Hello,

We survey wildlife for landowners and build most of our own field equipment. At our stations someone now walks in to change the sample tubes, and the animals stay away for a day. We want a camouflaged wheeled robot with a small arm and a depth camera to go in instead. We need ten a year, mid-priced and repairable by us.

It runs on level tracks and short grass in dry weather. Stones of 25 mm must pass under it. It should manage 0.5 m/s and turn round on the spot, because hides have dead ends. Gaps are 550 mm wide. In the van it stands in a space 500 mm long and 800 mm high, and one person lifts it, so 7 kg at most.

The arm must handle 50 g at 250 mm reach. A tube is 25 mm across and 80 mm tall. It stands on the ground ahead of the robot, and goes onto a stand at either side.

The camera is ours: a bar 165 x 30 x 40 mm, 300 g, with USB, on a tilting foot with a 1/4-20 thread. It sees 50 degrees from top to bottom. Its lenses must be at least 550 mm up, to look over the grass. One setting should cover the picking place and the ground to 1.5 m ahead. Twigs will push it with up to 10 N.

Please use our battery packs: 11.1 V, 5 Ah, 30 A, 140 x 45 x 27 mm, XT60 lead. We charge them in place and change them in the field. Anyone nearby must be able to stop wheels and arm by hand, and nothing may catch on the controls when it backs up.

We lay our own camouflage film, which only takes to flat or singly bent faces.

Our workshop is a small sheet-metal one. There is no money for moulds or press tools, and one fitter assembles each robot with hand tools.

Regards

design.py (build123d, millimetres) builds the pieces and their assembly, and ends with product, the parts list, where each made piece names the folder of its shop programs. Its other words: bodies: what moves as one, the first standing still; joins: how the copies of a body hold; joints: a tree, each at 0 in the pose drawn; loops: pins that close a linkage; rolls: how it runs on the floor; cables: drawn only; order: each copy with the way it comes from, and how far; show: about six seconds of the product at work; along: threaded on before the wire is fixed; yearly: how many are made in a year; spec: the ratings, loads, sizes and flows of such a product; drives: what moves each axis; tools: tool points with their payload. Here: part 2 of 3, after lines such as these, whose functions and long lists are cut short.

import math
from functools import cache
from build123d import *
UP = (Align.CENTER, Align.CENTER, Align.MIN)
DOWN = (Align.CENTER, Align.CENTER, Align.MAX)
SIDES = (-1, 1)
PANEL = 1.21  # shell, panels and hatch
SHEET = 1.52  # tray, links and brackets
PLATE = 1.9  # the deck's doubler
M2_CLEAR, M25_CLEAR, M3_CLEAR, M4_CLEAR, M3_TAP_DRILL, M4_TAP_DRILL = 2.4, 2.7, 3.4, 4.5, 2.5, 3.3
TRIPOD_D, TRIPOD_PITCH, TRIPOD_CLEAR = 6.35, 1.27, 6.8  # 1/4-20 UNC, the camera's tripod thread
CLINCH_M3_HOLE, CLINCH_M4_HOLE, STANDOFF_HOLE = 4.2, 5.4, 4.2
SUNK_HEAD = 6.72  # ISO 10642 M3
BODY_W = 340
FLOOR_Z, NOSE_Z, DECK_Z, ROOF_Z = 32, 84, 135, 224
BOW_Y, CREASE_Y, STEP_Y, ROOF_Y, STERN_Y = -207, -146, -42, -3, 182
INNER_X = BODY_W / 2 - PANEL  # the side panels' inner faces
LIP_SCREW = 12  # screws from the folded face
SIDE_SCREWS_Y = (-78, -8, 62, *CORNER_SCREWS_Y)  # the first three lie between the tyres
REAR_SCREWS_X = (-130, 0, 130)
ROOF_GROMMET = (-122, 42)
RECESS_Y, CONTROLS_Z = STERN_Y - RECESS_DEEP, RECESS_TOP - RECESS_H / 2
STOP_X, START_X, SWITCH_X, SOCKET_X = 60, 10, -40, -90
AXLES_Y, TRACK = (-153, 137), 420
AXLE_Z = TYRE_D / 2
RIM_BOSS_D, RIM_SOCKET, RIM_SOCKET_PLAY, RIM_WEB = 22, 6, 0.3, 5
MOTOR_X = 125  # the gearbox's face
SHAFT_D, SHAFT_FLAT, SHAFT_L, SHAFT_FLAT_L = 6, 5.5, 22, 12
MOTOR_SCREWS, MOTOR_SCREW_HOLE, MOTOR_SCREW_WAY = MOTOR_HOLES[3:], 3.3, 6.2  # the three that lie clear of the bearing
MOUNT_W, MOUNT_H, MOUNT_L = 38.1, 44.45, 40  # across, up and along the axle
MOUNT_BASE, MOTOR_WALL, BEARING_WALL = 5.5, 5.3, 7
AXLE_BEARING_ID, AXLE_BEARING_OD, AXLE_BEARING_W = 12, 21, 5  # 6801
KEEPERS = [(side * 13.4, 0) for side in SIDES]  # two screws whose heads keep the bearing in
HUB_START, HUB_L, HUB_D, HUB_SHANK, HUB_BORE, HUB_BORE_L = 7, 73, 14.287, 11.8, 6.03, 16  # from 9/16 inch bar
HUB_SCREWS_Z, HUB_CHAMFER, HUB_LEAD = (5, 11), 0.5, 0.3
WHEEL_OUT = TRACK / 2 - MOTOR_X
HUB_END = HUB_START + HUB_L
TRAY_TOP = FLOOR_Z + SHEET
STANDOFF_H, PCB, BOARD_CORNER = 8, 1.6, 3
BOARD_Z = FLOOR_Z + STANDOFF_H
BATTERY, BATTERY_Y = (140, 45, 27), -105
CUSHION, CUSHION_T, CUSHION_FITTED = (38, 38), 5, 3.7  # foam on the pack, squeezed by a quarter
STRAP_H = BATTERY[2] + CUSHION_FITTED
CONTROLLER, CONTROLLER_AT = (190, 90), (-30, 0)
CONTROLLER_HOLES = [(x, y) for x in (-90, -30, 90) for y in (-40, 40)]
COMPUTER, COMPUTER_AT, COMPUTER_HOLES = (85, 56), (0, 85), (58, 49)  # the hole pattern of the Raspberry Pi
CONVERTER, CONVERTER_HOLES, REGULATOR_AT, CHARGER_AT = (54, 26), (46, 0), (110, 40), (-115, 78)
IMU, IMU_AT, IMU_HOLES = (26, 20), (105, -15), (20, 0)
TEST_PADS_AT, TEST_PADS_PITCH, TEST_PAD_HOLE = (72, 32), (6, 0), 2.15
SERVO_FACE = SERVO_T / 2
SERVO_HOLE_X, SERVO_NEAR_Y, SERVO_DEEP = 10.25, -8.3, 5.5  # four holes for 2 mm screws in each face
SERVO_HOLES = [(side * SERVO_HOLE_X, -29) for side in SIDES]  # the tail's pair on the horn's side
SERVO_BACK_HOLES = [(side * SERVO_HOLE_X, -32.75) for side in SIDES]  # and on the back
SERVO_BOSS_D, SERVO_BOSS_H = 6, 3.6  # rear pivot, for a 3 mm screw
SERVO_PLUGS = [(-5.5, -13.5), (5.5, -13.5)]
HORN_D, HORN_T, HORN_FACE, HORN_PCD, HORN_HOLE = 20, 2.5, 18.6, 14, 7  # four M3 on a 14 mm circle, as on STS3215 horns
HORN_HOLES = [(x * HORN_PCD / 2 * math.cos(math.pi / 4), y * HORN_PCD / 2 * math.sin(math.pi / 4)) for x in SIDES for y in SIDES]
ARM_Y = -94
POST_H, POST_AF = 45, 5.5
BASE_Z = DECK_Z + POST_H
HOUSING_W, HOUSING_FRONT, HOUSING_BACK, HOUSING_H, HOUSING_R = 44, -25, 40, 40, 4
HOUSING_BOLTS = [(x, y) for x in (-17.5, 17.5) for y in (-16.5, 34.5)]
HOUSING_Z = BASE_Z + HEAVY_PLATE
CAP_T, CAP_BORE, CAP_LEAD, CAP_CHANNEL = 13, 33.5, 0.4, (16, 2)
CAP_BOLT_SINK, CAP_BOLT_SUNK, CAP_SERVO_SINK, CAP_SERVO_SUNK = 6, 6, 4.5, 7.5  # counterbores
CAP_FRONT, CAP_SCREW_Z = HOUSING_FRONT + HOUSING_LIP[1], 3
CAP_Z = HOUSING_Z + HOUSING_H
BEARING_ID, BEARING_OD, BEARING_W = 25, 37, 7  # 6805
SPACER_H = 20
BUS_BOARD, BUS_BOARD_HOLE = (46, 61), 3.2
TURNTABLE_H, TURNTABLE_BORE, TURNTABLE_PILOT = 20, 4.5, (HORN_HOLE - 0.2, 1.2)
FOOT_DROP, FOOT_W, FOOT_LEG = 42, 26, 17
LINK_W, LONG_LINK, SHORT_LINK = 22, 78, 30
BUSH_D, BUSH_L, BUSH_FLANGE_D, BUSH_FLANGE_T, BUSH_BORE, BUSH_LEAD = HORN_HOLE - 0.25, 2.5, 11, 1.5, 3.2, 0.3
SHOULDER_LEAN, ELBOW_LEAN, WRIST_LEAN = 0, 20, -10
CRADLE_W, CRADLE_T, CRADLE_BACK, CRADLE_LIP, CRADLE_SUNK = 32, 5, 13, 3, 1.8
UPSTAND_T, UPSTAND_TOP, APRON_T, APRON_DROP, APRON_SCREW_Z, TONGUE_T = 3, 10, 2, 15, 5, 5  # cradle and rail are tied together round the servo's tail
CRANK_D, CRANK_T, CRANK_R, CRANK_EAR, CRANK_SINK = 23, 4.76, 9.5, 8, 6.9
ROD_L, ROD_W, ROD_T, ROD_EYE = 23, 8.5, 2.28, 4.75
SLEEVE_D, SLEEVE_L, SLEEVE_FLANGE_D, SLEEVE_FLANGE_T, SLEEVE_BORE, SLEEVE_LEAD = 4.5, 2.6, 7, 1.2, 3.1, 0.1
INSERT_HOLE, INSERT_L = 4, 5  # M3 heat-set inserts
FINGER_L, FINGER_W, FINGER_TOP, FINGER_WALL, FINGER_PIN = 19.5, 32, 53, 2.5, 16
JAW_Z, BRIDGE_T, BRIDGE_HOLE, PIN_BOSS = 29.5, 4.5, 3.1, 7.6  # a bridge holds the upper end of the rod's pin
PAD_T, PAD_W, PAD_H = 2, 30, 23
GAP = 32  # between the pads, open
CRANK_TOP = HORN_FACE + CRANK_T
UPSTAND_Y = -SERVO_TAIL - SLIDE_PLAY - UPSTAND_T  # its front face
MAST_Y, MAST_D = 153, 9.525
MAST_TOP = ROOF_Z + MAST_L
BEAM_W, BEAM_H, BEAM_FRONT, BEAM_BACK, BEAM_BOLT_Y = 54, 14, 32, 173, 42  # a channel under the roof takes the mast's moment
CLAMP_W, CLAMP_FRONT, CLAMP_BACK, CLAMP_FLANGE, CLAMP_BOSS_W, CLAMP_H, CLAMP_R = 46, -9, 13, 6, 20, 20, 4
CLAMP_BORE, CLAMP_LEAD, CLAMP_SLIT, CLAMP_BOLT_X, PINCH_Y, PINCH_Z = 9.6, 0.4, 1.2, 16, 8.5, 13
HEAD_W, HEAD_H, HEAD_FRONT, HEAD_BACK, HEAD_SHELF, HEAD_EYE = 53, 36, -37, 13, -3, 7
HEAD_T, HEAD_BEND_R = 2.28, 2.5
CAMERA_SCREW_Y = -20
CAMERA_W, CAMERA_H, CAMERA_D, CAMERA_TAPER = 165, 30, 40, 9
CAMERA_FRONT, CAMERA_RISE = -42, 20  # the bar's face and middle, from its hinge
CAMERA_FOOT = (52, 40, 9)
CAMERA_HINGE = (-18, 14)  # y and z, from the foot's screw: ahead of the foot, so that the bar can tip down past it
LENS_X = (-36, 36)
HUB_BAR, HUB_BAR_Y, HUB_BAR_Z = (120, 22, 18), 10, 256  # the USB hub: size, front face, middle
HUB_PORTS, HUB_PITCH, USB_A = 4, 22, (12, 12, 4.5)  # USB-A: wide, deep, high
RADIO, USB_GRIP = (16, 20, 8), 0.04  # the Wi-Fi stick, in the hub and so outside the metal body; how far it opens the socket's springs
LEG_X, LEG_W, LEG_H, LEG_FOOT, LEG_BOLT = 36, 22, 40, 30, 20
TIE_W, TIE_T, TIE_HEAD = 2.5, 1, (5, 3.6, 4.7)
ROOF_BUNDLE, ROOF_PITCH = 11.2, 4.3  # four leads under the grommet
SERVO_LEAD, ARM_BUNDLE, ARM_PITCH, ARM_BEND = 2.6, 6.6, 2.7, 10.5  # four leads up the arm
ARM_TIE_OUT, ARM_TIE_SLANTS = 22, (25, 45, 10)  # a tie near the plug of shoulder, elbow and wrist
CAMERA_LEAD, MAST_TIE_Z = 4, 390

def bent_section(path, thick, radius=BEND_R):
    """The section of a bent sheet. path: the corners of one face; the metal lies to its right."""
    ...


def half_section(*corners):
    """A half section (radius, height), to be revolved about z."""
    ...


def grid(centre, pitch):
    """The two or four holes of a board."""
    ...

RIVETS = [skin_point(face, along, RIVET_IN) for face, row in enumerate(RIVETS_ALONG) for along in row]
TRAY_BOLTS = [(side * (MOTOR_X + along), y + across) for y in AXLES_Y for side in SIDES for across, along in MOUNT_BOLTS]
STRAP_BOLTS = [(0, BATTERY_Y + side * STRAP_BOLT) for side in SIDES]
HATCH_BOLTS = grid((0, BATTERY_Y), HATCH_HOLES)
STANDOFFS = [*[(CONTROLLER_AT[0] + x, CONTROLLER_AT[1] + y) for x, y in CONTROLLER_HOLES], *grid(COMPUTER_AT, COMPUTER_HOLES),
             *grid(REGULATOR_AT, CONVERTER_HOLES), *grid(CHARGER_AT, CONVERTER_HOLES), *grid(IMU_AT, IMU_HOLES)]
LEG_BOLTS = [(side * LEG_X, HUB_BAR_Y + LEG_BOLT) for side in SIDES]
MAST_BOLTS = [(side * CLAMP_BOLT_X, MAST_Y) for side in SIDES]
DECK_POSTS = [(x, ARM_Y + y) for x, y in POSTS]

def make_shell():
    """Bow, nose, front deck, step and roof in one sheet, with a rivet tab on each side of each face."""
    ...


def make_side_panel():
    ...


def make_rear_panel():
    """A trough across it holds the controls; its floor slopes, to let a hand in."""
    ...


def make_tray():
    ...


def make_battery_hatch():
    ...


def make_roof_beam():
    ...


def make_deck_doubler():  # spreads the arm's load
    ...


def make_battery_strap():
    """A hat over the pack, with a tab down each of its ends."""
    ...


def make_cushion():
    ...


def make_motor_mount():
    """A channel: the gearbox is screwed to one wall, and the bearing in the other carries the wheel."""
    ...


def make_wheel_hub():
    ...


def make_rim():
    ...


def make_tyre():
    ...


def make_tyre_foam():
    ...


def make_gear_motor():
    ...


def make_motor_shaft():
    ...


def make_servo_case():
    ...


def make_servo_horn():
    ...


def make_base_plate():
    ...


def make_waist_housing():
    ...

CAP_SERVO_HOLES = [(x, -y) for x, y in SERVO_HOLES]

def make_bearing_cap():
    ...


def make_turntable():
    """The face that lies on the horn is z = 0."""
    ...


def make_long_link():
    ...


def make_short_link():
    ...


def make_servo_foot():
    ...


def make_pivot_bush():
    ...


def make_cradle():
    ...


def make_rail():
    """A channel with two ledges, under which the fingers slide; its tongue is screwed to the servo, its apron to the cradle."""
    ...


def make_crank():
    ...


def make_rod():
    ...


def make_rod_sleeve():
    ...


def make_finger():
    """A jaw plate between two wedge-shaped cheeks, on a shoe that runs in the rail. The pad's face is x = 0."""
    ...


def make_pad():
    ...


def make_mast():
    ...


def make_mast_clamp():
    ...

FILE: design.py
def make_camera_bracket():
    with BuildPart() as bracket:
        extrude(Plane.YZ * bent_section([(HEAD_BACK, 0), (HEAD_FRONT, 0), (HEAD_FRONT, HEAD_H), (HEAD_SHELF, HEAD_H)], HEAD_T, HEAD_BEND_R), amount=HEAD_W / 2, both=True)
        fillet(bracket.edges().filter_by(Axis.Z).sort_by(Axis.Y)[-4:], 4)
        with GridLocations(2 * CLAMP_BOLT_X, 0, 2, 1):
            Cylinder(CLINCH_M4_HOLE / 2, HEAD_T, align=UP, mode=Mode.SUBTRACT)
        with Locations((0, CAMERA_SCREW_Y)):
            Cylinder(TRIPOD_CLEAR / 2, HEAD_H, align=UP, mode=Mode.SUBTRACT)  # the camera's screw
            Cylinder(6.5, HEAD_T, align=UP, mode=Mode.SUBTRACT)  # the way to it
        with BuildSketch(Plane.XZ.offset(-HEAD_FRONT)):
            with Locations((0, HEAD_H / 2 - 3)):
                Circle(HEAD_EYE / 2)
        extrude(amount=-HEAD_T, mode=Mode.SUBTRACT)
    return bracket.part


def make_camera_foot():
    with BuildPart() as foot:
        with BuildSketch():
            with Locations((0, 3)):
                RectangleRounded(*CAMERA_FOOT[:2], 8)
        extrude(amount=CAMERA_FOOT[2])
        fillet(foot.edges().group_by(Axis.Z)[-1], 3)
        chamfer(foot.edges().group_by(Axis.Z)[0], 1.5)
        with BuildSketch(Plane.YZ):  # knuckle
            with Locations(CAMERA_HINGE):
                Circle(4.5)
                Polygon((-3, -3), (2, -8), (13, -7), (3, 3), align=None)
                Circle(2.04, mode=Mode.SUBTRACT)
        extrude(amount=18, both=True)
        Cylinder(TRIPOD_D / 2, 7.5, align=UP, mode=Mode.SUBTRACT)  # tripod socket
    return foot.part


def make_camera_bar():
    """The hinge is the x axis."""
    face = Plane.XZ.offset(-CAMERA_FRONT)
    with BuildPart() as bar:
        with BuildSketch(face):
            with Locations((0, CAMERA_RISE)):
                RectangleRounded(CAMERA_W, CAMERA_H, 13)
        with BuildSketch(face.offset(-CAMERA_D)):
            with Locations((0, CAMERA_RISE)):
                RectangleRounded(CAMERA_W - 2 * CAMERA_TAPER, CAMERA_H, 13)
        loft()
        chamfer(bar.edges().group_by(Axis.Y)[0], 1.5)
        with BuildSketch(face):  # window
            with Locations((0, CAMERA_RISE)):
                RectangleRounded(CAMERA_W - 9, CAMERA_H - 9, 9)
        extrude(amount=-0.5, mode=Mode.SUBTRACT)
        with BuildSketch(face):
            with Locations(*[(x, CAMERA_RISE) for x in LENS_X]):
                Circle(5)
        extrude(amount=-2, mode=Mode.SUBTRACT)
        under = CAMERA_RISE - CAMERA_H / 2
        with BuildSketch(Plane.YZ):  # neck
            Polygon((-28, under), (-22, -1.5), (0, -4.5), (0, 4.5), (-4, under + 5), align=None)
            Circle(4.5)
        extrude(amount=29, both=True)
        with Locations((0, 0, -2)):
            Box(36.2, 16, 16, mode=Mode.SUBTRACT)  # room for the knuckle
        Cylinder(2, 40, rotation=(0, 90, 0))  # friction pin
    return bar.part


def make_lens():
    with BuildPart() as lens:
        Cylinder(5, 1.5, align=UP)
    return lens.part


def make_usb_hub():
    with BuildPart() as hub:
        Box(*HUB_BAR, align=(Align.CENTER, Align.MIN, Align.CENTER))
        fillet(hub.edges(), 1.5)
        with Locations((0, HUB_BAR[1], 0)), GridLocations(HUB_PITCH, 0, HUB_PORTS, 1):
            Box(*USB_A, align=(Align.CENTER, Align.MAX, Align.CENTER), mode=Mode.SUBTRACT)  # USB-A sockets
        with Locations((-HUB_BAR[0] / 2, HUB_BAR[1] / 2, -3)):
            Box(4, 7.5, 3.5, mode=Mode.SUBTRACT)  # micro-B socket, to the computer
        with Locations((8 - HUB_BAR[0] / 2, HUB_BAR[1] / 2 + 5, -HUB_BAR[2] / 2)):
            Cylinder(2, 4, mode=Mode.SUBTRACT)  # 3.5 mm supply socket
        with Locations(*[Location((side * LEG_X, 0, 0), (90, 0, 0)) for side in SIDES]):
            Cylinder(1.5, 6, align=DOWN, mode=Mode.SUBTRACT)
    return hub.part


def make_radio():
    with BuildPart() as stick:
        Box(*RADIO, align=(Align.CENTER, Align.MIN, Align.CENTER))
        fillet(stick.edges().filter_by(Axis.Y), 2)
        Box(*USB_A[:2], USB_A[2] + USB_GRIP, align=(Align.CENTER, Align.MAX, Align.CENTER))
    return stick.part


def make_hub_leg():
    with BuildPart() as leg:
        extrude(Plane.YZ * bent_section([(LEG_FOOT, 0), (-SHEET, 0), (-SHEET, LEG_H)], SHEET), amount=LEG_W / 2, both=True)
        fillet(leg.edges().filter_by(Axis.Y).group_by(Axis.Z)[-1] + leg.edges().filter_by(Axis.Z).group_by(Axis.Y)[-1], 3)
        with Locations((0, LEG_BOLT)):
            Hole(M3_CLEAR / 2)
        with Locations(Location((0, 0, HUB_BAR_Z - ROOF_Z), (90, 0, 0))):
            Hole(M3_CLEAR / 2)
    return leg.part


# ================================================================ boards, battery and controls
def bare_board(size, holes, hole_d):
    with BuildSketch() as outline:
        RectangleRounded(*size, BOARD_CORNER)
        with Locations(*holes):
            Circle(hole_d / 2, mode=Mode.SUBTRACT)
    return outline.sketch


BUS_BOARD_Y = (HOUSING_BOLTS[0][1] + HOUSING_BOLTS[1][1]) / 2
BUS_BOARD_HOLES = [(x, y - BUS_BOARD_Y) for x, y in HOUSING_BOLTS]


def make_controller_board():
    with BuildPart() as board:
        extrude(bare_board(CONTROLLER, CONTROLLER_HOLES, M25_CLEAR), amount=PCB)
        with Locations(*grid(TEST_PADS_AT, TEST_PADS_PITCH)):
            Hole(TEST_PAD_HOLE / 2)
    return board.part


def make_bus_board():
    with BuildPart() as board:
        extrude(bare_board(BUS_BOARD, BUS_BOARD_HOLES, BUS_BOARD_HOLE), amount=PCB)
    return board.part


def make_computer():
    with BuildPart() as computer:
        with BuildSketch():
            with Locations((10, 0)):
                RectangleRounded(*COMPUTER, 3)
            with Locations(*grid((0, 0), COMPUTER_HOLES)):
                Circle(M25_CLEAR / 2, mode=Mode.SUBTRACT)
        extrude(amount=PCB)
        with Locations((0, 0, PCB)):
            with Locations((45, 0)), GridLocations(0, 18, 1, 3):
                Box(19, 15, 15, align=UP)  # USB and Ethernet
            with Locations((0, 24.5)):
                Box(50, 5, 8.5, align=UP)  # 40-pin header
            with Locations((-21, -25)):
                Box(9, 7, 3.2, align=UP)  # USB-C supply
            with Locations((-3, 0)):
                Box(26, 26, 4, align=UP)  # processor under its heat sink
                with GridLocations(4, 0, 7, 1):
                    Box(1.4, 26, 13, align=UP)
    return computer.part


def make_converter():
    """The regulator and the charger are modules of one size."""
    with BuildPart() as module:
        extrude(bare_board(CONVERTER, grid((0, 0), CONVERTER_HOLES), M25_CLEAR), amount=PCB)
        with Locations((0, 0, PCB)):
            Box(12, 12, 8, align=UP)  # choke
            with GridLocations(26, 0, 2, 1):
                Box(8, 20, 10, align=UP)  # plug-in terminals, in and out
    return module.part


def make_inertial_board():
    with BuildPart() as module:
        extrude(bare_board(IMU, grid((0, 0), IMU_HOLES), M25_CLEAR), amount=PCB)
        with Locations((0, 0, PCB)):
            Box(4, 4, 1, align=UP)
            with Locations((0, 7)):
                Box(10, 4.5, 6, align=UP)  # four-way plug
    return module.part


def make_battery():
    with BuildPart() as battery:
        Box(*BATTERY, align=UP)
        fillet(battery.edges(), 3)
    return battery.part


# ---- emergency stop button
STOP_D = 22  # threaded body in the hole
STOP_COLLAR = 29.5  # collar diameter
STOP_COLLAR_H = 11  # collar height
STOP_HEAD = 30  # mushroom head diameter
STOP_HEAD_H = 19  # head height
STOP_RISE = 39  # head's top above the panel
STOP_TRAVEL = 5  # travel to the latch
STOP_PANEL = 2  # panel thickness that it is drawn for
STOP_MAX_PANEL = 5  # thickest panel
STOP_NUT = 29  # fixing ring diameter
STOP_NUT_H = 6  # fixing ring height
STOP_DEEP = 47  # depth behind the panel's front
STOP_BLOCK_W = 10  # width of one contact block
STOP_BLOCK_L = 38  # length of the contact blocks
STOP_BLOCKS = 2  # contact blocks side by side
STOP_SCREW = 5.5  # head of a terminal screw


def make_stop_body():
    with BuildPart() as body:
        Cylinder(STOP_COLLAR / 2, STOP_COLLAR_H, align=UP)
        fillet(body.edges().group_by(Axis.Z)[-1], 1.2)
        Cylinder(STOP_D / 2, STOP_MAX_PANEL + STOP_NUT_H + 2, rotation=(180, 0, 0), align=UP)
        with Locations((0, 0, STOP_COLLAR_H)):
            Cylinder(0.41 * STOP_D + 0.15, 2 * STOP_TRAVEL + 2, mode=Mode.SUBTRACT)  # the head's stem slides here
    return body.part


def make_stop_head():
    with BuildPart() as head:
        with Locations((0, 0, STOP_RISE - STOP_HEAD_H / 2)):
            Cylinder(STOP_HEAD / 2, STOP_HEAD_H)
        fillet(head.edges().group_by(Axis.Z)[-1], 0.5 * STOP_HEAD_H)
        fillet(head.edges().group_by(Axis.Z)[0], 1.5)
        with Locations((0, 0, STOP_COLLAR_H - 0.8)):
            Cylinder(0.41 * STOP_D, STOP_RISE - STOP_COLLAR_H - 2, align=UP)
        with BuildSketch(Plane.XY.offset(STOP_RISE)):  # arrows that show the way to turn
            for a in (0, 120, 240):
                SlotArc(CenterArc((0, 0), 0.19 * STOP_HEAD, a, 60), 0.035 * STOP_HEAD)
                with Locations(Location((0.19 * STOP_HEAD * math.cos(math.radians(a)), 0.19 * STOP_HEAD * math.sin(math.radians(a)), 0), (0, 0, a + 30))):
                    RegularPolygon(0.07 * STOP_HEAD, 3)
        extrude(amount=-0.7, mode=Mode.SUBTRACT)
    return head.part


def make_stop_nut():
    with BuildPart() as nut:
        with Locations((0, 0, -STOP_PANEL - STOP_NUT_H / 2)):
            Cylinder(STOP_NUT / 2, STOP_NUT_H)
            with PolarLocations(STOP_NUT / 2, 12):
                Cylinder(0.05 * STOP_NUT, STOP_NUT_H, mode=Mode.SUBTRACT)
            Cylinder(STOP_D / 2, STOP_NUT_H, mode=Mode.SUBTRACT)
    return nut.part


def make_stop_contacts():
    top = -STOP_MAX_PANEL - STOP_NUT_H - 2
    with BuildPart() as contacts:
        with Locations((0, 0, top - 3)):
            Box(STOP_COLLAR, STOP_COLLAR, 6)  # coupling on the body's end
        fillet(contacts.edges().filter_by(Axis.Z), 2)
        with Locations((0, 0, (top - 6 - STOP_DEEP) / 2)):
            with GridLocations(STOP_BLOCK_W, 0, STOP_BLOCKS, 1):
                Box(STOP_BLOCK_W - 0.3, STOP_BLOCK_L, STOP_DEEP + top - 6)
        with GridLocations(STOP_BLOCK_W, STOP_BLOCK_L, STOP_BLOCKS, 2):
            with Locations((0, 0, 8 - STOP_DEEP)):
                Box(4.5, 12, 4.5, mode=Mode.SUBTRACT)  # the wire goes in at the block's end
        with GridLocations(STOP_BLOCK_W, STOP_BLOCK_L - 10, STOP_BLOCKS, 2):
            with Locations((0, 0, -STOP_DEEP)):
                Cylinder(STOP_SCREW / 2 + 0.5, 6, mode=Mode.SUBTRACT)
            with Locations((0, 0, 2.2 - STOP_DEEP)):
                Cylinder(STOP_SCREW / 2, 2.4)  # terminal screw, sunk
            with Locations((0, 0, 1 - STOP_DEEP)):
                Box(STOP_SCREW, 1, 1.6, mode=Mode.SUBTRACT)
    return contacts.part


# ---- main switch
SWITCH_HOLE = 23  # hole in the panel
SWITCH_BEZEL = 26  # bezel's diameter
SWITCH_LIP = 2.2  # bezel's height above the panel
SWITCH_PANEL_MIN = 0.8  # thinnest panel
SWITCH_PANEL_MAX = 2.5  # thickest panel
SWITCH_DEPTH = 17  # body behind the panel's front, without terminals
SWITCH_BALL = 19.2  # rocker's diameter
SWITCH_TIP = 10  # rocker's tilt to either side
SWITCH_TABS = [(0, -3.5), (0, 3.5)]  # terminals' places
SWITCH_TAB = 6.3  # terminals' width
SWITCH_TAB_T = 0.8  # terminals' thickness
SWITCH_TAB_L = 8  # terminals' length


def make_switch_body():
    r = SWITCH_HOLE / 2 - 0.15
    with BuildPart() as body:
        Cylinder(SWITCH_BEZEL / 2, SWITCH_LIP, align=UP)
        fillet(body.edges().group_by(Axis.Z)[-1], SWITCH_LIP / 2)
        Cylinder(r, SWITCH_DEPTH, align=DOWN)
        with BuildSketch(Plane.XZ):
            for s in (-1, 1):
                with BuildLine():
                    Polyline((s * (r - 1), -SWITCH_PANEL_MIN), (s * (r + 0.15), -SWITCH_PANEL_MIN), (s * (r + 0.9), -SWITCH_PANEL_MAX - 0.4), (s * (r - 0.2), -SWITCH_DEPTH + 1), (s * (r - 1), -SWITCH_DEPTH + 1), close=True)
                make_face()
        extrude(amount=2.5, both=True)  # sprung wings: their slope grips the hole's back edge at any panel thickness
        Sphere(SWITCH_BALL / 2 + 0.2, mode=Mode.SUBTRACT)  # the seat that the rocker tips in
        with Locations(*[(x, y, 0.5 - SWITCH_DEPTH) for x, y in SWITCH_TABS]):
            Box(SWITCH_TAB, SWITCH_TAB_T, SWITCH_TAB_L + 0.5, align=DOWN)
        with Locations(*[Location((x, y, 3 - SWITCH_DEPTH - SWITCH_TAB_L), (90, 0, 0)) for x, y in SWITCH_TABS]):
            Cylinder(SWITCH_TAB / 6, 2, mode=Mode.SUBTRACT)
    return body.part


def make_switch_rocker():
    r, up = SWITCH_BALL / 2, SWITCH_LIP - 0.2
    with BuildPart() as rocker:
        with Locations(Location((0, 0, 0), (SWITCH_TIP, 0, 0))):
            Sphere(r)  # a ball cut to a rocker, so that it tips in its seat without a gap
            with Locations((0, 0, -r / 2)):
                Box(2 * r, 2 * r, r, align=DOWN, mode=Mode.SUBTRACT)
            for side, align in ((1, Align.MIN), (-1, Align.MAX)):
                with Locations(Location((0, 0, up), (side * SWITCH_TIP, 0, 0))):
                    Box(3 * r, 3 * r, 2 * r, align=(Align.CENTER, align, Align.MIN), mode=Mode.SUBTRACT)
            with Locations(Location((0, 0, up), (SWITCH_TIP, 0, 0))):
                with Locations((0, r / 2, 0)):
                    Box(r / 12, r / 3, 0.4, mode=Mode.SUBTRACT)  # I
            with Locations(Location((0, 0, up), (-SWITCH_TIP, 0, 0))):
                with Locations((0, -r / 2, 0)):
                    Torus(r / 6, r / 24, mode=Mode.SUBTRACT)  # O
    return rocker.part


# ---- charge socket for a 5.5 x 2.5 barrel plug
SOCKET_PIN = 2.45  # centre pin
SOCKET_MOUTH = 6.3  # opening for the plug
SOCKET_FLANGE = 13.8  # flange diameter
SOCKET_FLANGE_H = 2  # flange height
SOCKET_NECK = 12  # major diameter of the neck's thread
SOCKET_FLATS = 11  # across the neck's two flats
SOCKET_LEN = 14  # neck length behind the panel's front
SOCKET_DEEP = 10  # depth that the plug enters
SOCKET_PANEL = 2  # panel thickness as drawn
SOCKET_NUT = 14  # nut, across flats
SOCKET_NUT_H = 4.3  # nut height
SOCKET_TAGS = [[0, 0], [0, -4], [0, 4]]  # solder tags, as [x, y]: centre pin, sleeve, switch
SOCKET_TAG = [2.2, 0.4, 4.5]  # tag: width, thickness, length


def make_socket_body():
    with BuildPart() as body:
        Cylinder(SOCKET_NECK / 2, SOCKET_LEN, align=DOWN)
        Box(SOCKET_NECK, SOCKET_FLATS, 2 * SOCKET_LEN, mode=Mode.INTERSECT)  # two flats keep it from turning
        Cylinder(SOCKET_FLANGE / 2, SOCKET_FLANGE_H, align=UP)
        chamfer(body.edges().group_by(Axis.Z)[-1], 0.5)
        with Locations((0, 0, SOCKET_FLANGE_H)):
            Cylinder(SOCKET_MOUTH / 2, SOCKET_DEEP, align=DOWN, mode=Mode.SUBTRACT)
    return body.part


def make_socket_metal():
    wide, thick, long = SOCKET_TAG
    with BuildPart() as metal:
        with Locations((0, 0, SOCKET_FLANGE_H - SOCKET_DEEP)):
            Cylinder(SOCKET_PIN / 2, SOCKET_DEEP - 1, align=UP)
        fillet(metal.edges().group_by(Axis.Z)[-1], 0.3 * SOCKET_PIN)
        for x, y in SOCKET_TAGS:
            with Locations((x, y, -SOCKET_LEN - long / 2)):
                Box(wide, thick, long)
            with Locations(Location((x, y, -SOCKET_LEN - 0.65 * long), (90, 0, 0))):
                Cylinder(0.28 * wide, 2, mode=Mode.SUBTRACT)  # wire eye
    return metal.part


def make_socket_nut():
    with BuildPart() as nut:
        with BuildSketch(Plane.XY.offset(-SOCKET_PANEL)):
            RegularPolygon(SOCKET_NUT / 2, 6, major_radius=False, rotation=30)
            Circle(SOCKET_NECK / 2 + 0.02, mode=Mode.SUBTRACT)
        extrude(amount=-SOCKET_NUT_H)
    return nut.part


# ---- start button, sprung; neck and nut are of the charge socket's size
START_FLANGE = 14  # flange diameter
START_FLANGE_H = 2  # flange height; the cap lies level with it
START_LEN = 18  # neck length behind the panel's front
START_CAP = 8.5  # cap's diameter
START_CAP_H = 5  # cap's height
START_TRAVEL = 1.5  # travel to the contact
START_TABS = [(0, -2.5), (0, 2.5)]  # terminals' places
START_TAB = (2, 0.5, 5)  # terminal: width, thickness, length


def make_start_body():
    wide, thick, long = START_TAB
    with BuildPart() as body:
        Cylinder(SOCKET_NECK / 2, START_LEN, align=DOWN)
        Cylinder(START_FLANGE / 2, START_FLANGE_H, align=UP)
        chamfer(body.edges().group_by(Axis.Z)[-1], 0.5)
        with Locations((0, 0, START_FLANGE_H)):
            Cylinder(START_CAP / 2 + 0.15, START_CAP_H + START_TRAVEL + 0.5, align=DOWN, mode=Mode.SUBTRACT)  # the cap slides here
        with Locations(*[(x, y, 0.5 - START_LEN) for x, y in START_TABS]):
            Box(wide, thick, long + 0.5, align=DOWN)
    return body.part


def make_start_cap():
    with BuildPart() as cap:
        with Locations((0, 0, START_FLANGE_H)):
            Cylinder(START_CAP / 2, START_CAP_H, align=DOWN)
        fillet(cap.edges().group_by(Axis.Z)[-1], 0.5)
    return cap.part


# ---- grommet; each lead is threaded by its small plug: XT30 (11.5 over its corners), micro-B (13), JST PH (11), 3.5 mm barrel (9)
GROMMET_HOLE = 20  # hole in the panel
GROMMET_T = 1.5  # width of the groove
GROMMET_BORE = 15  # bore, for the cable
GROMMET_OD = 25  # flange diameter
GROMMET_F = 2  # flange thickness, each side
GROMMET_H = 5.5  # height over all


def make_grommet():
    with BuildPart() as grommet:
        with Locations((0, 0, GROMMET_F / 2), (0, 0, -GROMMET_T - GROMMET_F / 2)):
            Cylinder(GROMMET_OD / 2, GROMMET_F)
        fillet(grommet.edges(), 0.4 * GROMMET_F)
        with Locations((0, 0, -GROMMET_T / 2)):
            Cylinder(GROMMET_HOLE / 2, GROMMET_T)  # the groove that the panel sits in
        with Locations((0, 0, GROMMET_F)):
            Cylinder(GROMMET_BORE / 2, GROMMET_H, align=DOWN, mode=Mode.SUBTRACT)
        rims = grommet.edges().filter_by(GeomType.CIRCLE).filter_by(lambda e: abs(e.radius - GROMMET_BORE / 2) < 0.01).sort_by(Axis.Z)
        fillet(rims, 0.2 * GROMMET_F)
    return grommet.part


# ---- blind rivet, as set
RIVET_D = 3.2  # body diameter
RIVET_GRIP = 2 * PANEL
RIVET_HEAD = 6.7  # head diameter
RIVET_RIM = 0.45  # thickness of the head's rim, over the sheet
RIVET_CROWN = 1.3  # height of the head over the sheet
RIVET_BULB = 4.6  # diameter of the set blind end
RIVET_MANDREL = 2  # mandrel diameter


def make_rivet_body():
    bore, back = RIVET_MANDREL / 2, -RIVET_GRIP
    with BuildPart() as body:
        with BuildSketch(Plane.XZ):
            with BuildLine():
                Polyline((RIVET_HEAD / 2, RIVET_RIM), (RIVET_HEAD / 2, 0), (RIVET_D / 2, 0), (RIVET_D / 2, back))
                Spline((RIVET_D / 2, back), (RIVET_BULB / 2, back - 0.4 * RIVET_D), (0.54 * RIVET_D, back - RIVET_D), tangents=((1, 0), (-0.2, -1)))  # swollen by the mandrel
                Polyline((0.54 * RIVET_D, back - RIVET_D), (bore, back - RIVET_D), (bore, RIVET_CROWN))
                ThreePointArc((bore, RIVET_CROWN), (0.32 * RIVET_HEAD, RIVET_RIM + 0.72 * (RIVET_CROWN - RIVET_RIM)), (RIVET_HEAD / 2, RIVET_RIM))
            make_face()
        revolve(axis=Axis.Z)
    return body.part


def make_rivet_mandrel():
    top, tail = 0.3 * RIVET_CROWN, -RIVET_GRIP - RIVET_D
    with BuildPart() as mandrel:
        with Locations((0, 0, (top + tail) / 2)):
            Cylinder(RIVET_MANDREL / 2, top - tail)  # broken off inside the head
        with Locations((0, 0, tail - 0.2 * RIVET_D)):
            Cylinder(0.46 * RIVET_D, 0.4 * RIVET_D)
        fillet(mandrel.edges().group_by(Axis.Z)[0], 0.25 * RIVET_D)
    return mandrel.part


# ================================================================ standard parts
@cache
def make_screw(d, length, head_d, head_h, key, crown):
    """crown: how far the head is rounded in at its top. key: a hexagon socket; 0 for a cross recess."""
    with BuildPart() as screw:
        with BuildSketch(Plane.XZ):
            with BuildLine():
                Polyline((head_d / 2 - crown, head_h), (0, head_h), (0, -length), (0.38 * d, -length), (d / 2, 0.12 * d - length), (d / 2, 0), (head_d / 2, 0), (head_d / 2, head_h - 0.8 * crown))
                RadiusArc((head_d / 2, head_h - 0.8 * crown), (head_d / 2 - crown, head_h), -1.6 * crown)
            make_face()
        revolve()
        with BuildSketch(Plane.XY.offset(head_h)):
            if key:
                RegularPolygon(key / 2, 6, major_radius=False)
            else:
                Rectangle(d, d / 4)
                Rectangle(d / 4, d)
        extrude(amount=-0.55 * head_h, mode=Mode.SUBTRACT)
    return screw.part


def make_pan_screw(d, length):
    return make_screw(d, length, *{2: (4, 1.6), 2.5: (5, 2.1)}[d], 0, 0.4 * d)


def make_button_screw(d, length):
    return make_screw(d, length, 1.9 * d, 0.55 * d, {3: 2, 4: 2.5, TRIPOD_D: 4}[d], 0.53 * d)


def make_cap_screw(d, length):
    head_d, key = {3: (5.5, 2.5), 4: (7, 3)}[d]
    return make_screw(d, length, head_d, d, key, 0.1 * d)


def make_sunk_screw(length):
    with BuildPart() as screw:
        revolve(half_section((0, 0), (0, -length), (1.2, -length), (1.5, 0.3 - length), (1.5, 1.5 - SUNK_HEAD / 2), (SUNK_HEAD / 2, 0)))
        with BuildSketch():
            RegularPolygon(1, 6, major_radius=False)
        extrude(amount=-1.3, mode=Mode.SUBTRACT)
    return screw.part


def make_set_screw():
    with BuildPart() as screw:
        Cylinder(1.5, 4, align=DOWN)
        chamfer(screw.edges().group_by(Axis.Z)[0], 0.36)
        with BuildSketch():
            RegularPolygon(0.75, 6, major_radius=False)
        extrude(amount=-1.5, mode=Mode.SUBTRACT)
    return screw.part


def make_hexagon(across, height, thread, depth):
    """A nut or a spacer, threaded to depth from each end."""
    with BuildPart() as part:
        Cylinder(0.59 * across, height, align=UP)
        chamfer(part.edges().filter_by(GeomType.CIRCLE), 0.08 * across)
        with BuildSketch():
            RegularPolygon(across / 2, 6, major_radius=False, rotation=30)
        extrude(amount=height, mode=Mode.INTERSECT)
        with Locations((0, 0, 0), (0, 0, height - depth)):
            Cylinder(thread / 2, depth, align=UP, mode=Mode.SUBTRACT)
    return part.part


def make_lock_nut():
    with BuildPart() as nut:
        add(make_hexagon(5.5, 2.4, 3, 2.4))
        Cylinder(2.6, 4, align=UP)  # collar of the nylon ring
        chamfer(nut.edges().group_by(Axis.Z)[-1], 0.4)
        Hole(1.5)
    return nut.part


def make_cable_tie(bundle):
    with BuildPart() as tie:
        Cylinder(bundle / 2 + TIE_T, TIE_W)
        with Locations((0, (bundle + TIE_HEAD[1]) / 2 + TIE_T / 2)):
            Box(*TIE_HEAD)
        Hole(bundle / 2)
    return tie.part


def make_ring(bore, outside, height):
    with BuildPart() as ring:
        Cylinder(outside / 2, height, align=UP)
        Hole(bore / 2)
    return ring.part


def make_insert(length):
    with BuildPart() as insert:
        Cylinder(INSERT_HOLE / 2, length, align=DOWN)
        Hole(1.5)
    return insert.part


def make_clinch_nut(thread, shank, body, height):
    with BuildPart() as nut:
        Cylinder(body / 2, height, align=UP)
        Cylinder(shank / 2, 0.9, align=DOWN)
        Hole(thread / 2)
    return nut.part


# ================================================================ places
def frame(origin, z_dir, x_dir):
    return Plane(origin, x_dir=x_dir, z_dir=z_dir).location


FLIP = Rot(180, 0, 0)
ON_WEB = frame((0, 0, 0), (0, 1, 0), (0, 0, 1))  # from a link's frame to one that stands on its web
CORNERS = [frame((side * MOTOR_X, y, AXLE_Z), (side, 0, 0), (0, side, 0)) for y in AXLES_Y for side in SIDES]
WHEELS = ["front left wheel", "front right wheel", "rear left wheel", "rear right wheel"]
WAIST = Pos(0, ARM_Y, CAP_Z - SERVO_FACE) * Rot(0, 0, 180)
TURNTABLE = Pos(0, ARM_Y, CAP_Z - SERVO_FACE + HORN_FACE)
SHOULDER = TURNTABLE * frame((0, 0, TURNTABLE_H + FOOT_DROP), (1, 0, 0), (0, 1, 0))
UPPER_ARM = SHOULDER * Rot(0, 0, SHOULDER_LEAN)
ELBOW = UPPER_ARM * Pos(0, LONG_LINK + FOOT_DROP, 0)
FOREARM = ELBOW * Rot(0, 0, ELBOW_LEAN)
WRIST = FOREARM * Pos(0, LONG_LINK + FOOT_DROP, 0)
HAND = WRIST * Rot(0, 0, WRIST_LEAN)
CRADLE = HAND * Pos(0, SHORT_LINK, 0) * ON_WEB
GRIPPER = CRADLE * Pos(0, 0, CRADLE_T + SERVO_FACE)
PITCH_SERVOS, LINKS = [SHOULDER, ELBOW, WRIST], [UPPER_ARM, FOREARM, HAND]
WEBS = [link * Pos(0, LONG_LINK, 0) * ON_WEB for link in LINKS[:2]]
ARM_TIES = [servo * Pos(*SERVO_PLUGS[1], -SERVO_FACE) * Rot(-slant / 2, 0, 0) * Pos(0, 0, -ARM_TIE_OUT) * Rot(-slant / 2, 0, 0) for servo, slant in zip(PITCH_SERVOS, ARM_TIE_SLANTS)]
APRON_SEAT = GRIPPER * Pos(0, UPSTAND_Y, APRON_SCREW_Z) * Rot(90, 0, 0)


def crank_angle(gap):
    reach = FINGER_PIN + gap / 2
    return math.degrees(math.acos((CRANK_R ** 2 + reach ** 2 - ROD_L ** 2) / (2 * CRANK_R * reach)))


CRANK_OPEN, CRANK_STROKE = crank_angle(GAP), crank_angle(0) - crank_angle(GAP)
ROD_SLANT = math.degrees(math.asin(CRANK_R * math.sin(math.radians(CRANK_OPEN)) / ROD_L))
CRANK = GRIPPER * Rot(0, 0, CRANK_OPEN)
FINGERS = [GRIPPER * Rot(0, 0, turn) * Pos(GAP / 2, 0, 0) for turn in (0, 180)]
CRANK_PINS = [CRANK * Rot(0, 0, turn) * Pos(CRANK_R, 0, CRANK_TOP) for turn in (0, 180)]
FINGER_PINS = [finger * Pos(FINGER_PIN, 0, CRANK_TOP) for finger in FINGERS]
CLAMPS = [Pos(0, MAST_Y, ROOF_Z), Pos(0, MAST_Y, MAST_TOP) * Rot(0, 180, 0)]
CAMERA_SEAT = Pos(0, MAST_Y + CAMERA_SCREW_Y, MAST_TOP + HEAD_H)
CAMERA = CAMERA_SEAT * Pos(0, *CAMERA_HINGE)
COMPUTER_SEAT = Pos(*COMPUTER_AT, BOARD_Z) * Rot(0, 0, 180)
ROOF_TIE = Pos(*ROOF_GROMMET, ROOF_Z - GROMMET_T - GROMMET_F - TIE_HEAD[2] / 2)
SIDE_SCREWS = [frame((side * BODY_W / 2, y, FLOOR_Z + LIP_SCREW), (side, 0, 0), (0, 1, 0)) for side in SIDES for y in SIDE_SCREWS_Y]


def on_stern(x, z, y=STERN_Y):
    return frame((x, y, z), (0, 1, 0), (1, 0, 0))


LOW_SCREWS, HIGH_SCREWS = ([on_stern(x, z) for x in REAR_SCREWS_X] for z in (FLOOR_Z + LIP_SCREW, ROOF_Z - LIP_SCREW))
STOP, START, SWITCH, SOCKET = (on_stern(x, CONTROLS_Z, RECESS_Y) for x in (STOP_X, START_X, SWITCH_X, SOCKET_X))
RIVET_SEATS = [frame((side * BODY_W / 2, y, z), (side, 0, 0), (0, 1, 0)) for side in SIDES for y, z in RIVETS]

if __name__ == "__main__":
    side_panel, mount, motor, shaft = make_side_panel(), make_motor_mount(), make_gear_motor(), make_motor_shaft()
    wheel_hub, rim, tyre, foam, set_screw = make_wheel_hub(), make_rim(), make_tyre(), make_tyre_foam(), make_set_screw()
    case, horn, foot, long_link, bush = make_servo_case(), make_servo_horn(), make_servo_foot(), make_long_link(), make_pivot_bush()
    finger, pad, rod, sleeve, insert = make_finger(), make_pad(), make_rod(), make_rod_sleeve(), make_insert(INSERT_L)
    clamp, leg, lens, converter = make_mast_clamp(), make_hub_leg(), make_lens(), make_converter()
    arm_tie, sunk_screw = make_cable_tie(ARM_BUNDLE), make_sunk_screw(8)
    outer_ring, inner_ring = make_ring(15.4, AXLE_BEARING_OD, AXLE_BEARING_W), make_ring(AXLE_BEARING_ID, 14.9, AXLE_BEARING_W)
    rivet, mandrel = make_rivet_body(), make_rivet_mandrel()
    clinch_m3, clinch_m4 = make_clinch_nut(3, CLINCH_M3_HOLE, 6.3, 1.5), make_clinch_nut(4, CLINCH_M4_HOLE, 7.9, 2)
    standoff, washer, lock_nut = make_ring(2.5, STANDOFF_HOLE, STANDOFF_H), make_ring(4.3, 9, 0.8), make_lock_nut()
    post, spacer = make_hexagon(POST_AF, POST_H, 3, 8), make_hexagon(POST_AF, SPACER_H, 3, SPACER_H / 2)
    assembly = Compound(children=[
        Location() * make_tray(),  # Tray-1
        Location() * make_shell(),  # Shell-1
        *[Plane.YZ.offset(x).location * side_panel for x in (-BODY_W / 2, INNER_X)],  # Side panel
        Location() * make_rear_panel(),  # Rear panel-1
        *[place * rivet for place in RIVET_SEATS],  # Rivet
        *[place * mandrel for place in RIVET_SEATS],  # Rivet mandrel
        *[place * Pos(0, 0, -PANEL - SHEET) * FLIP * clinch_m3 for place in SIDE_SCREWS + LOW_SCREWS],  # Tray nut
        *[Pos(x, y, TRAY_TOP) * clinch_m3 for x, y in HATCH_BOLTS],  # Tray nut
        *[place * Pos(0, 0, -2 * PANEL) * FLIP * clinch_m3 for place in HIGH_SCREWS],  # Shell nut
        *[Pos(x, y, ROOF_Z - PANEL) * FLIP * clinch_m3 for x, y in LEG_BOLTS],  # Shell nut
        *[place * make_button_screw(3, 6) for place in SIDE_SCREWS + LOW_SCREWS + HIGH_SCREWS],  # Panel screw
        Pos(*ROOF_GROMMET, ROOF_Z) * make_grommet(),  # Grommet-1
        ROOF_TIE * make_cable_tie(ROOF_BUNDLE),  # Roof tie-1
        # wheels
        *[corner * mount for corner in CORNERS],  # Motor mount
        *[Pos(x, y, FLOOR_Z) * FLIP * make_button_screw(4, 8) for x, y in TRAY_BOLTS],  # Mount screw
        *[corner * Pos(0, 0, MOUNT_L - AXLE_BEARING_W) * outer_ring for corner in CORNERS],  # Axle bearing outer
        *[corner * Pos(0, 0, MOUNT_L - AXLE_BEARING_W) * inner_ring for corner in CORNERS],  # Axle bearing inner
        *[corner * Pos(x, y, MOUNT_L) * make_button_screw(4, 6) for corner in CORNERS for x, y in KEEPERS],  # Keeper screw
        *[corner * motor for corner in CORNERS],  # Gear motor
        *[corner * shaft for corner in CORNERS],  # Motor shaft
        *[corner * Pos(x, y, MOTOR_WALL) * make_button_screw(3, 8) for corner in CORNERS for x, y in MOTOR_SCREWS],  # Motor screw
        *[corner * Pos(0, 0, HUB_START) * wheel_hub for corner in CORNERS],  # Wheel hub
        *[corner * Pos(0, SHAFT_FLAT - SHAFT_D / 2 + 4, HUB_START + z) * ON_WEB * set_screw for corner in CORNERS for z in HUB_SCREWS_Z],  # Set screw
        *[corner * Pos(0, 0, WHEEL_OUT) * rim for corner in CORNERS],  # Rim
        *[corner * Pos(0, 0, WHEEL_OUT) * tyre for corner in CORNERS],  # Tyre
        *[corner * Pos(0, 0, WHEEL_OUT) * foam for corner in CORNERS],  # Tyre foam
        *[corner * Pos(0, 0, HUB_END + RIM_WEB) * washer for corner in CORNERS],  # Wheel washer
        *[corner * Pos(0, 0, HUB_END + RIM_WEB + 0.8) * make_cap_screw(4, 12) for corner in CORNERS],  # Wheel screw
        # electrics
        Pos(0, BATTERY_Y, FLOOR_Z) * make_battery_hatch(),  # Battery hatch-1
        *[Pos(x, y, FLOOR_Z - PANEL) * FLIP * make_button_screw(3, 6) for x, y in HATCH_BOLTS],  # Hatch screw
        Pos(0, BATTERY_Y, FLOOR_Z) * make_battery(),  # Battery-1
        Pos(0, BATTERY_Y, FLOOR_Z) * make_battery_strap(),  # Battery strap-1

        Pos(0, BATTERY_Y, FLOOR_Z + STRAP_H - CUSHION_T) * make_cushion(),  # Cushion-1
        *[Pos(x, y, FLOOR_Z - PANEL) * FLIP * make_button_screw(3, 6) for x, y in STRAP_BOLTS],  # Strap screw
        *[Pos(x, y, FLOOR_Z + SHEET) * clinch_m3 for x, y in STRAP_BOLTS],  # Strap nut
        *[Pos(x, y, FLOOR_Z) * standoff for x, y in STANDOFFS],  # Standoff
        Pos(*CONTROLLER_AT, BOARD_Z) * make_controller_board(),  # Controller board-1
        COMPUTER_SEAT * make_computer(),  # Computer-1
        Pos(*REGULATOR_AT, BOARD_Z) * converter,  # Regulator-1
        Pos(*CHARGER_AT, BOARD_Z) * converter,  # Charger-1
        Pos(*IMU_AT, BOARD_Z) * make_inertial_board(),  # Inertial board-1
        *[Pos(x, y, BOARD_Z + PCB) * make_pan_screw(2.5, 6) for x, y in STANDOFFS],  # Board screw
        STOP * make_stop_body(),  # Stop button body-1
        STOP * make_stop_head(),  # Stop button head-1
        STOP * Pos(0, 0, STOP_PANEL - PANEL) * make_stop_nut(),  # Stop button nut-1
        STOP * make_stop_contacts(),  # Stop button contacts-1
        START * make_start_body(),  # Start button body-1
        START * make_start_cap(),  # Start button cap-1
        START * Pos(0, 0, SOCKET_PANEL - PANEL) * make_socket_nut(),  # Start button nut-1
        SWITCH * make_switch_body(),  # Main switch body-1
        SWITCH * make_switch_rocker(),  # Main switch rocker-1
        SOCKET * make_socket_body(),  # Charge socket-1
        SOCKET * make_socket_metal(),  # Charge socket contacts-1
        SOCKET * Pos(0, 0, SOCKET_PANEL - PANEL) * make_socket_nut(),  # Charge socket nut-1
        # arm base
        Pos(0, ARM_Y, DECK_Z - PANEL) * make_deck_doubler(),  # Deck doubler-1
        *[Pos(x, y, DECK_Z) * post for x, y in DECK_POSTS],  # Post
        *[Pos(x, y, DECK_Z - PANEL - PLATE) * FLIP * make_button_screw(3, 8) for x, y in DECK_POSTS],  # Post screw
        *[Pos(x, y, HOUSING_Z) * make_button_screw(3, 8) for x, y in DECK_POSTS],  # Post screw
        Pos(0, ARM_Y, BASE_Z) * make_base_plate(),  # Base plate-1
        Pos(0, ARM_Y, HOUSING_Z) * make_waist_housing(),  # Waist housing-1
        Pos(0, ARM_Y, CAP_Z) * make_bearing_cap(),  # Bearing cap-1
        *[Pos(x, ARM_Y + y, CAP_Z + CAP_T - CAP_BOLT_SUNK) * make_cap_screw(3, 55) for x, y in HOUSING_BOLTS],  # Housing screw
        *[Pos(x, ARM_Y + y, BASE_Z - SPACER_H) * spacer for x, y in HOUSING_BOLTS],  # Spacer
        Pos(0, ARM_Y + BUS_BOARD_Y, BASE_Z - SPACER_H - PCB) * make_bus_board(),  # Bus board-1
        *[Pos(x, ARM_Y + y, BASE_Z - SPACER_H - PCB) * FLIP * make_button_screw(3, 6) for x, y in HOUSING_BOLTS],  # Bus board screw
        *[Pos(x, ARM_Y + y, CAP_Z + CAP_T - CAP_SERVO_SUNK) * make_pan_screw(2, 10) for x, y in CAP_SERVO_HOLES],  # Cap screw
        Pos(0, ARM_Y + HOUSING_FRONT, CAP_Z + CAP_SCREW_Z) * Rot(90, 0, 0) * make_button_screw(3, 8),  # End screw-1
        Pos(0, ARM_Y, CAP_Z + CAP_T - BEARING_W) * make_ring(29, BEARING_OD, BEARING_W),  # Waist bearing outer-1
        Pos(0, ARM_Y, CAP_Z + CAP_T - BEARING_W) * make_ring(BEARING_ID, 28.8, BEARING_W),  # Waist bearing inner-1
        TURNTABLE * make_turntable(),  # Turntable-1
        *[TURNTABLE * Pos(x, y, TURNTABLE_H + SHEET) * make_cap_screw(3, 25) for x, y in HORN_HOLES],  # Turntable screw
        # arm
        *[place * case for place in (WAIST, *PITCH_SERVOS, GRIPPER)],  # Servo case
        *[place * horn for place in (WAIST, *LINKS, CRANK)],  # Servo horn
        *[place * foot for place in PITCH_SERVOS],  # Servo foot
        *[place * Rot(0, turn, 0) * Pos(x, y, SERVO_FACE + SHEET) * make_pan_screw(2, 6) for place in PITCH_SERVOS for turn, holes in ((0, SERVO_HOLES), (180, SERVO_BACK_HOLES)) for x, y in holes],  # Foot screw
        *[place * long_link for place in LINKS[:2]],  # Long link
        HAND * make_short_link(),  # Short link-1
        *[place * Pos(x, y, HORN_FACE + SHEET) * make_button_screw(3, 5) for place in LINKS for x, y in HORN_HOLES],  # Horn screw
        *[place * FLIP * Pos(0, 0, SERVO_FACE + SERVO_BOSS_H) * bush for place in PITCH_SERVOS],  # Pivot bush
        *[place * FLIP * Pos(0, 0, SERVO_FACE + SERVO_BOSS_H + BUSH_L + BUSH_FLANGE_T) * make_button_screw(3, 8) for place in PITCH_SERVOS],  # Pivot screw
        *[place * Pos(x, y, SHEET) * make_button_screw(3, 8) for place in WEBS for x, y in HORN_HOLES],  # Web screw
        *[place * Pos(x, y, -SHEET) * FLIP * lock_nut for place in (*WEBS, CRADLE) for x, y in HORN_HOLES],  # Web nut
        *[place * Rot(0, 0, -90) * arm_tie for place in ARM_TIES],  # Arm tie
        # gripper
        CRADLE * make_cradle(),  # Cradle-1
        *[CRADLE * Pos(x, y, CRADLE_T - CRADLE_SUNK) * make_button_screw(3, 10) for x, y in HORN_HOLES],  # Cradle screw
        *[CRADLE * Pos(x, y, 0) * FLIP * make_pan_screw(2, 10) for x, y in SERVO_BACK_HOLES],  # Gripper servo screw
        APRON_SEAT * make_insert(UPSTAND_T),  # Cradle insert-1
        GRIPPER * make_rail(),  # Rail-1
        *[GRIPPER * Pos(x, y, SERVO_FACE + TONGUE_T) * make_pan_screw(2, 10) for x, y in SERVO_HOLES],  # Rail screw
        APRON_SEAT * Pos(0, 0, APRON_T) * make_button_screw(3, 5),  # Apron screw-1
        CRANK * Pos(0, 0, HORN_FACE) * make_crank(),  # Crank-1
        *[CRANK * Pos(x, y, CRANK_TOP - (CRANK_SINK - SUNK_HEAD) / 2) * sunk_screw for x, y in HORN_HOLES],  # Crank screw
        *[place * finger for place in FINGERS],  # Finger
        *[place * frame((0, 0, FINGER_TOP - 0.5 - PAD_H / 2), (1, 0, 0), (0, 1, 0)) * pad for place in FINGERS],  # Pad
        *[place * Rot(0, 0, -CRANK_OPEN - ROD_SLANT) * Pos(0, 0, (SLEEVE_L - ROD_T) / 2) * rod for place in CRANK_PINS],  # Rod
        *[place * sleeve for place in CRANK_PINS + FINGER_PINS],  # Rod sleeve
        *[place * Pos(0, 0, SLEEVE_L + SLEEVE_FLANGE_T) * make_button_screw(3, 8) for place in CRANK_PINS],  # Rod screw
        *[place * Pos(0, 0, SLEEVE_L + SLEEVE_FLANGE_T + BRIDGE_T) * make_button_screw(3, 12) for place in FINGER_PINS],  # Finger screw
        *[place * insert for place in FINGER_PINS],  # Insert
        # mast, camera and hub
        Pos(0, 0, ROOF_Z - PANEL) * make_roof_beam(),  # Roof beam-1
        Pos(0, BEAM_BOLT_Y, ROOF_Z - PANEL - SHEET) * FLIP * clinch_m3,  # Beam nut-1
        Pos(0, BEAM_BOLT_Y, ROOF_Z) * make_button_screw(3, 6),  # Beam screw-1
        *[Pos(x, y, ROOF_Z - PANEL - SHEET) * FLIP * clinch_m4 for x, y in MAST_BOLTS],  # Mast nut
        *[Pos(x, y, MAST_TOP + HEAD_T) * clinch_m4 for x, y in MAST_BOLTS],  # Mast nut
        *[place * clamp for place in CLAMPS],  # Mast clamp
        *[place * Pos(side * CLAMP_BOLT_X, 0, CLAMP_FLANGE) * make_cap_screw(4, 12) for place in CLAMPS for side in SIDES],  # Clamp screw
        *[place * Pos(CLAMP_BOSS_W / 2, PINCH_Y, PINCH_Z) * Rot(0, 90, 0) * make_cap_screw(4, 20) for place in CLAMPS],  # Pinch screw
        CLAMPS[0] * make_mast(),  # Mast-1
        Pos(-CAMERA_LEAD / 2, MAST_Y, MAST_TIE_Z) * make_cable_tie(MAST_D + CAMERA_LEAD),  # Mast tie-1
        Pos(0, MAST_Y, MAST_TOP) * make_camera_bracket(),  # Camera bracket-1
        CAMERA_SEAT * make_camera_foot(),  # Camera foot-1
        CAMERA * make_camera_bar(),  # Camera bar-1
        *[CAMERA * Pos(x, CAMERA_FRONT + 2, CAMERA_RISE) * Rot(90, 0, 0) * lens for x in LENS_X],  # Camera lens
        CAMERA_SEAT * Pos(0, 0, -HEAD_T) * FLIP * make_button_screw(TRIPOD_D, 7.9),  # Camera screw-1
        *[Pos(side * LEG_X, HUB_BAR_Y, ROOF_Z) * leg for side in SIDES],  # Hub leg
        Pos(0, HUB_BAR_Y, HUB_BAR_Z) * make_usb_hub(),  # USB hub-1
        Pos(HUB_PITCH / 2, HUB_BAR_Y + HUB_BAR[1], HUB_BAR_Z) * make_radio(),  # Wi-Fi stick-1
        *[Pos(x, y, ROOF_Z + SHEET) * make_button_screw(3, 6) for x, y in LEG_BOLTS],  # Leg screw
        *[Pos(side * LEG_X, HUB_BAR_Y - SHEET, HUB_BAR_Z) * Rot(90, 0, 0) * make_button_screw(3, 6) for side in SIDES],  # Leg screw
    ])


# ================================================================ product
def named(piece, first=1, last=None):
    return [f"{piece}-{n}" for n in range(first, (last or first) + 1)]


def at(place, x=0, y=0, z=0):
    return list((place * Pos(x, y, z)).position)


def way(place, x=0, y=0, z=0):
    return [b - a for a, b in zip(at(place), at(place, x, y, z))]


def put(copies, direction=None, travel=30):
    return {"put": copies if isinstance(copies, list) else [copies], **({"from": direction, "travel": travel} if direction else {})}


def group(name, *steps):
    return {"group": name, "steps": list(steps)}


def made(folder, material, finish):
    return {"folder": folder, "material": material, "finish": finish}


def unit(name, material, finish, grams, *threads):
    return {"bought": name, "material": material, "finish": finish, "grams": grams, **({"threads": list(threads)} if threads else {})}


def thread(d, start, end, pitch=None, male=False):
    return {"male": male, "d": d, "pitch": pitch or {2: 0.4, 3: 0.5, TRIPOD_D: TRIPOD_PITCH}[d], "from": list(start), "to": list(end)}


def brass_spacer(height, deep, grams):
    return unit(f"hexagon standoff M3 x {height}, female-female, 5.5 across flats, brass", "brass", "brass", grams, thread(3, (0, 0, 0), (0, 0, deep)), thread(3, (0, 0, height), (0, 0, height - deep)))


ALU, ALU_BAR, HARD_ALU = "aluminium 5052-H32", "aluminium 6061-T6", "aluminium 7075-T6"
GREEN, BLACK, NYLON = "#5c9150 paint", "black anodised", "black plastic"
SERVO = "serial bus servo STS3215, 45.2 x 24.7 x 35, 12 V, 2.9 N m and 2.7 A stalled, 0.98 N m rated, 45 rpm, 345:1"
GEAR_MOTOR = "gear motor 37D x 73, 100:1, 12 V, 100 rpm, 0.7 N m, encoder"
TYRE = "model-car tyre 130 x 60, block tread, with foam insert"
DEPTH_CAMERA = "depth camera 165 x 30 x 40, USB 5 V 2.4 W, on a foot with a torque hinge"
STOP_BUTTON = "emergency stop button 22 mm, 30 mm head, twist release, 2 NC"
START_BUTTON = "push button, panel M12, sprung, flush cap, 1 NO"
MAIN_SWITCH = "round rocker switch, hole 23, on-off, 16 A 250 V"
BLIND_RIVET = "blind rivet 3.2 x 6, dome, aluminium, grip 1.5 to 3.5"
CHARGE_SOCKET = "DC barrel socket, panel 5.5 x 2.5, M12, 24 V 5 A"
BRIGHT_SCREWS = ("End screw", "Apron screw", "Horn screw", "Web screw", "Post screw", "Leg screw", "Pivot screw")
ABOVE, BELOW, LEFT, RIGHT, FRONT, BACK = [0, 0, 1], [0, 0, -1], [-1, 0, 0], [1, 0, 0], [0, -1, 0], [0, 1, 0]

PIECES = {
    "Tray": made("tray", ALU, "aluminium"),
    "Shell": made("shell", ALU, GREEN),
    "Side panel": made("side_panel", ALU, GREEN),
    "Rear panel": made("rear_panel", ALU, GREEN),
    "Battery hatch": made("battery_hatch", ALU, "aluminium"),
    "Roof beam": made("roof_beam", ALU, "aluminium"),
    "Deck doubler": made("deck_doubler", ALU, "aluminium"),
    "Battery strap": made("battery_strap", ALU, "aluminium"),
    "Cushion": made("cushion", "foam", "black foam"),
    "Motor mount": made("motor_mount", ALU_BAR, "aluminium"),
    "Wheel hub": made("wheel_hub", HARD_ALU, "aluminium"),
    "Rim": made("rim", "PA12", NYLON),
    "Base plate": made("base_plate", ALU, BLACK),
    "Waist housing": made("waist_housing", "PA12", NYLON),
    "Bearing cap": made("bearing_cap", ALU_BAR, BLACK),
    "Turntable": made("turntable", ALU_BAR, BLACK),
    "Servo foot": made("servo_foot", ALU, BLACK),
    "Long link": made("long_link", ALU, "aluminium"),
    "Short link": made("short_link", ALU, "aluminium"),
    "Pivot bush": made("pivot_bush", "brass C360", "brass"),
    "Cradle": made("cradle", "PA12", NYLON),
    "Rail": made("rail", "PA12", NYLON),
    "Crank": made("crank", ALU, BLACK),
    "Rod": made("rod", ALU, BLACK),
    "Rod sleeve": made("rod_sleeve", "brass C360", "brass"),
    "Finger": made("finger", "PA12", NYLON),
    "Pad": made("pad", "foam", "black foam"),
    "Mast": made("mast", HARD_ALU, "aluminium"),
    "Mast clamp": made("mast_clamp", ALU_BAR, "aluminium"),
    "Camera bracket": made("camera_bracket", ALU, BLACK),
    "Hub leg": made("hub_leg", ALU, BLACK),
    "Controller board": made("controller_board", "FR4", "green"),
    "Bus board": made("bus_board", "FR4", "black"),
    # the screws form their own threads in the servo's case
    "Servo case": unit(SERVO, "pa6, glass-filled", NYLON, 52,
                       *[thread(2, (x, y, side * SERVO_FACE), (x, y, side * (SERVO_FACE - SERVO_DEEP))) for holes, side in ((SERVO_HOLES, 1), (SERVO_BACK_HOLES, -1)) for x, y in holes],
                       thread(3, (0, 0, -SERVO_FACE - SERVO_BOSS_H), (0, 0, SERVO_DEEP - SERVO_FACE - SERVO_BOSS_H))),
    "Servo horn": unit(SERVO, "aluminium", BLACK, 3, *[thread(3, (x, y, HORN_FACE), (x, y, HORN_FACE - HORN_T)) for x, y in HORN_HOLES]),
    "Gear motor": unit(GEAR_MOTOR, "steel", "zinc steel", 203, *[thread(3, (x, y, 0), (x, y, -3)) for x, y in MOTOR_SCREWS]),
    "Motor shaft": unit(GEAR_MOTOR, "steel", "steel", 7),
    "Tyre": unit(TYRE, "rubber", "black rubber", 120),
    "Tyre foam": unit(TYRE, "foam", "grey foam", 10),
    "Camera foot": unit(DEPTH_CAMERA, "ABS", NYLON, 60, thread(TRIPOD_D, (0, 0, 0), (0, 0, 7.5))),
    "Camera bar": unit(DEPTH_CAMERA, "ABS", NYLON, 237),
    "Camera lens": unit(DEPTH_CAMERA, "glass", "dark grey plastic", 1),
    "USB hub": unit("USB hub, four ports, powered, 5 V 2 A", "ABS", NYLON, 55, *[thread(3, (side * LEG_X, 0, 0), (side * LEG_X, 6, 0)) for side in SIDES]),
    "Wi-Fi stick": unit("USB Wi-Fi adapter with its aerial inside, 2.4 and 5 GHz, 5 V 0.8 W", "ABS", NYLON, 4),
    "Battery": unit("lithium battery pack 3S 11.1 V 5 Ah, 30 A, XT60 lead, with balancing protection board and thermistor", "lithium cells in shrink sleeve", "blue plastic", 380),
    "Computer": unit("single-board computer 85 x 56, 5 V 7 W, with heat sink", "FR4", "green plastic", 60),
    "Regulator": unit("step-down converter module 12 V to 5 V 5 A", "FR4", "blue plastic", 20),
    "Charger": unit("lithium charger module 3S, 15 to 24 V in, 12.6 V 2 A out, constant current and voltage, with blocking diode", "FR4", "blue plastic", 20),
    "Inertial board": unit("inertial sensor module, six axes, I2C, 5 V 0.02 W", "FR4", "blue plastic", 3),
    "Stop button body": unit(STOP_BUTTON, "pa6", NYLON, 14, thread(22, (0, 0, -13), (0, 0, -0.5), 1.5, male=True)),
    "Stop button head": unit(STOP_BUTTON, "pa6", "red plastic", 9),
    "Stop button nut": unit(STOP_BUTTON, "pa6", "grey plastic", 4, thread(22, (0, 0, -STOP_PANEL), (0, 0, -STOP_PANEL - STOP_NUT_H), 1.5)),
    "Stop button contacts": unit(STOP_BUTTON, "pa6", "grey plastic", 28),
    "Start button body": unit(START_BUTTON, "pa6", NYLON, 4, thread(12, (0, 0, -14), (0, 0, 0), 1, male=True)),
    "Start button cap": unit(START_BUTTON, "pa6", "green plastic", 0.5),
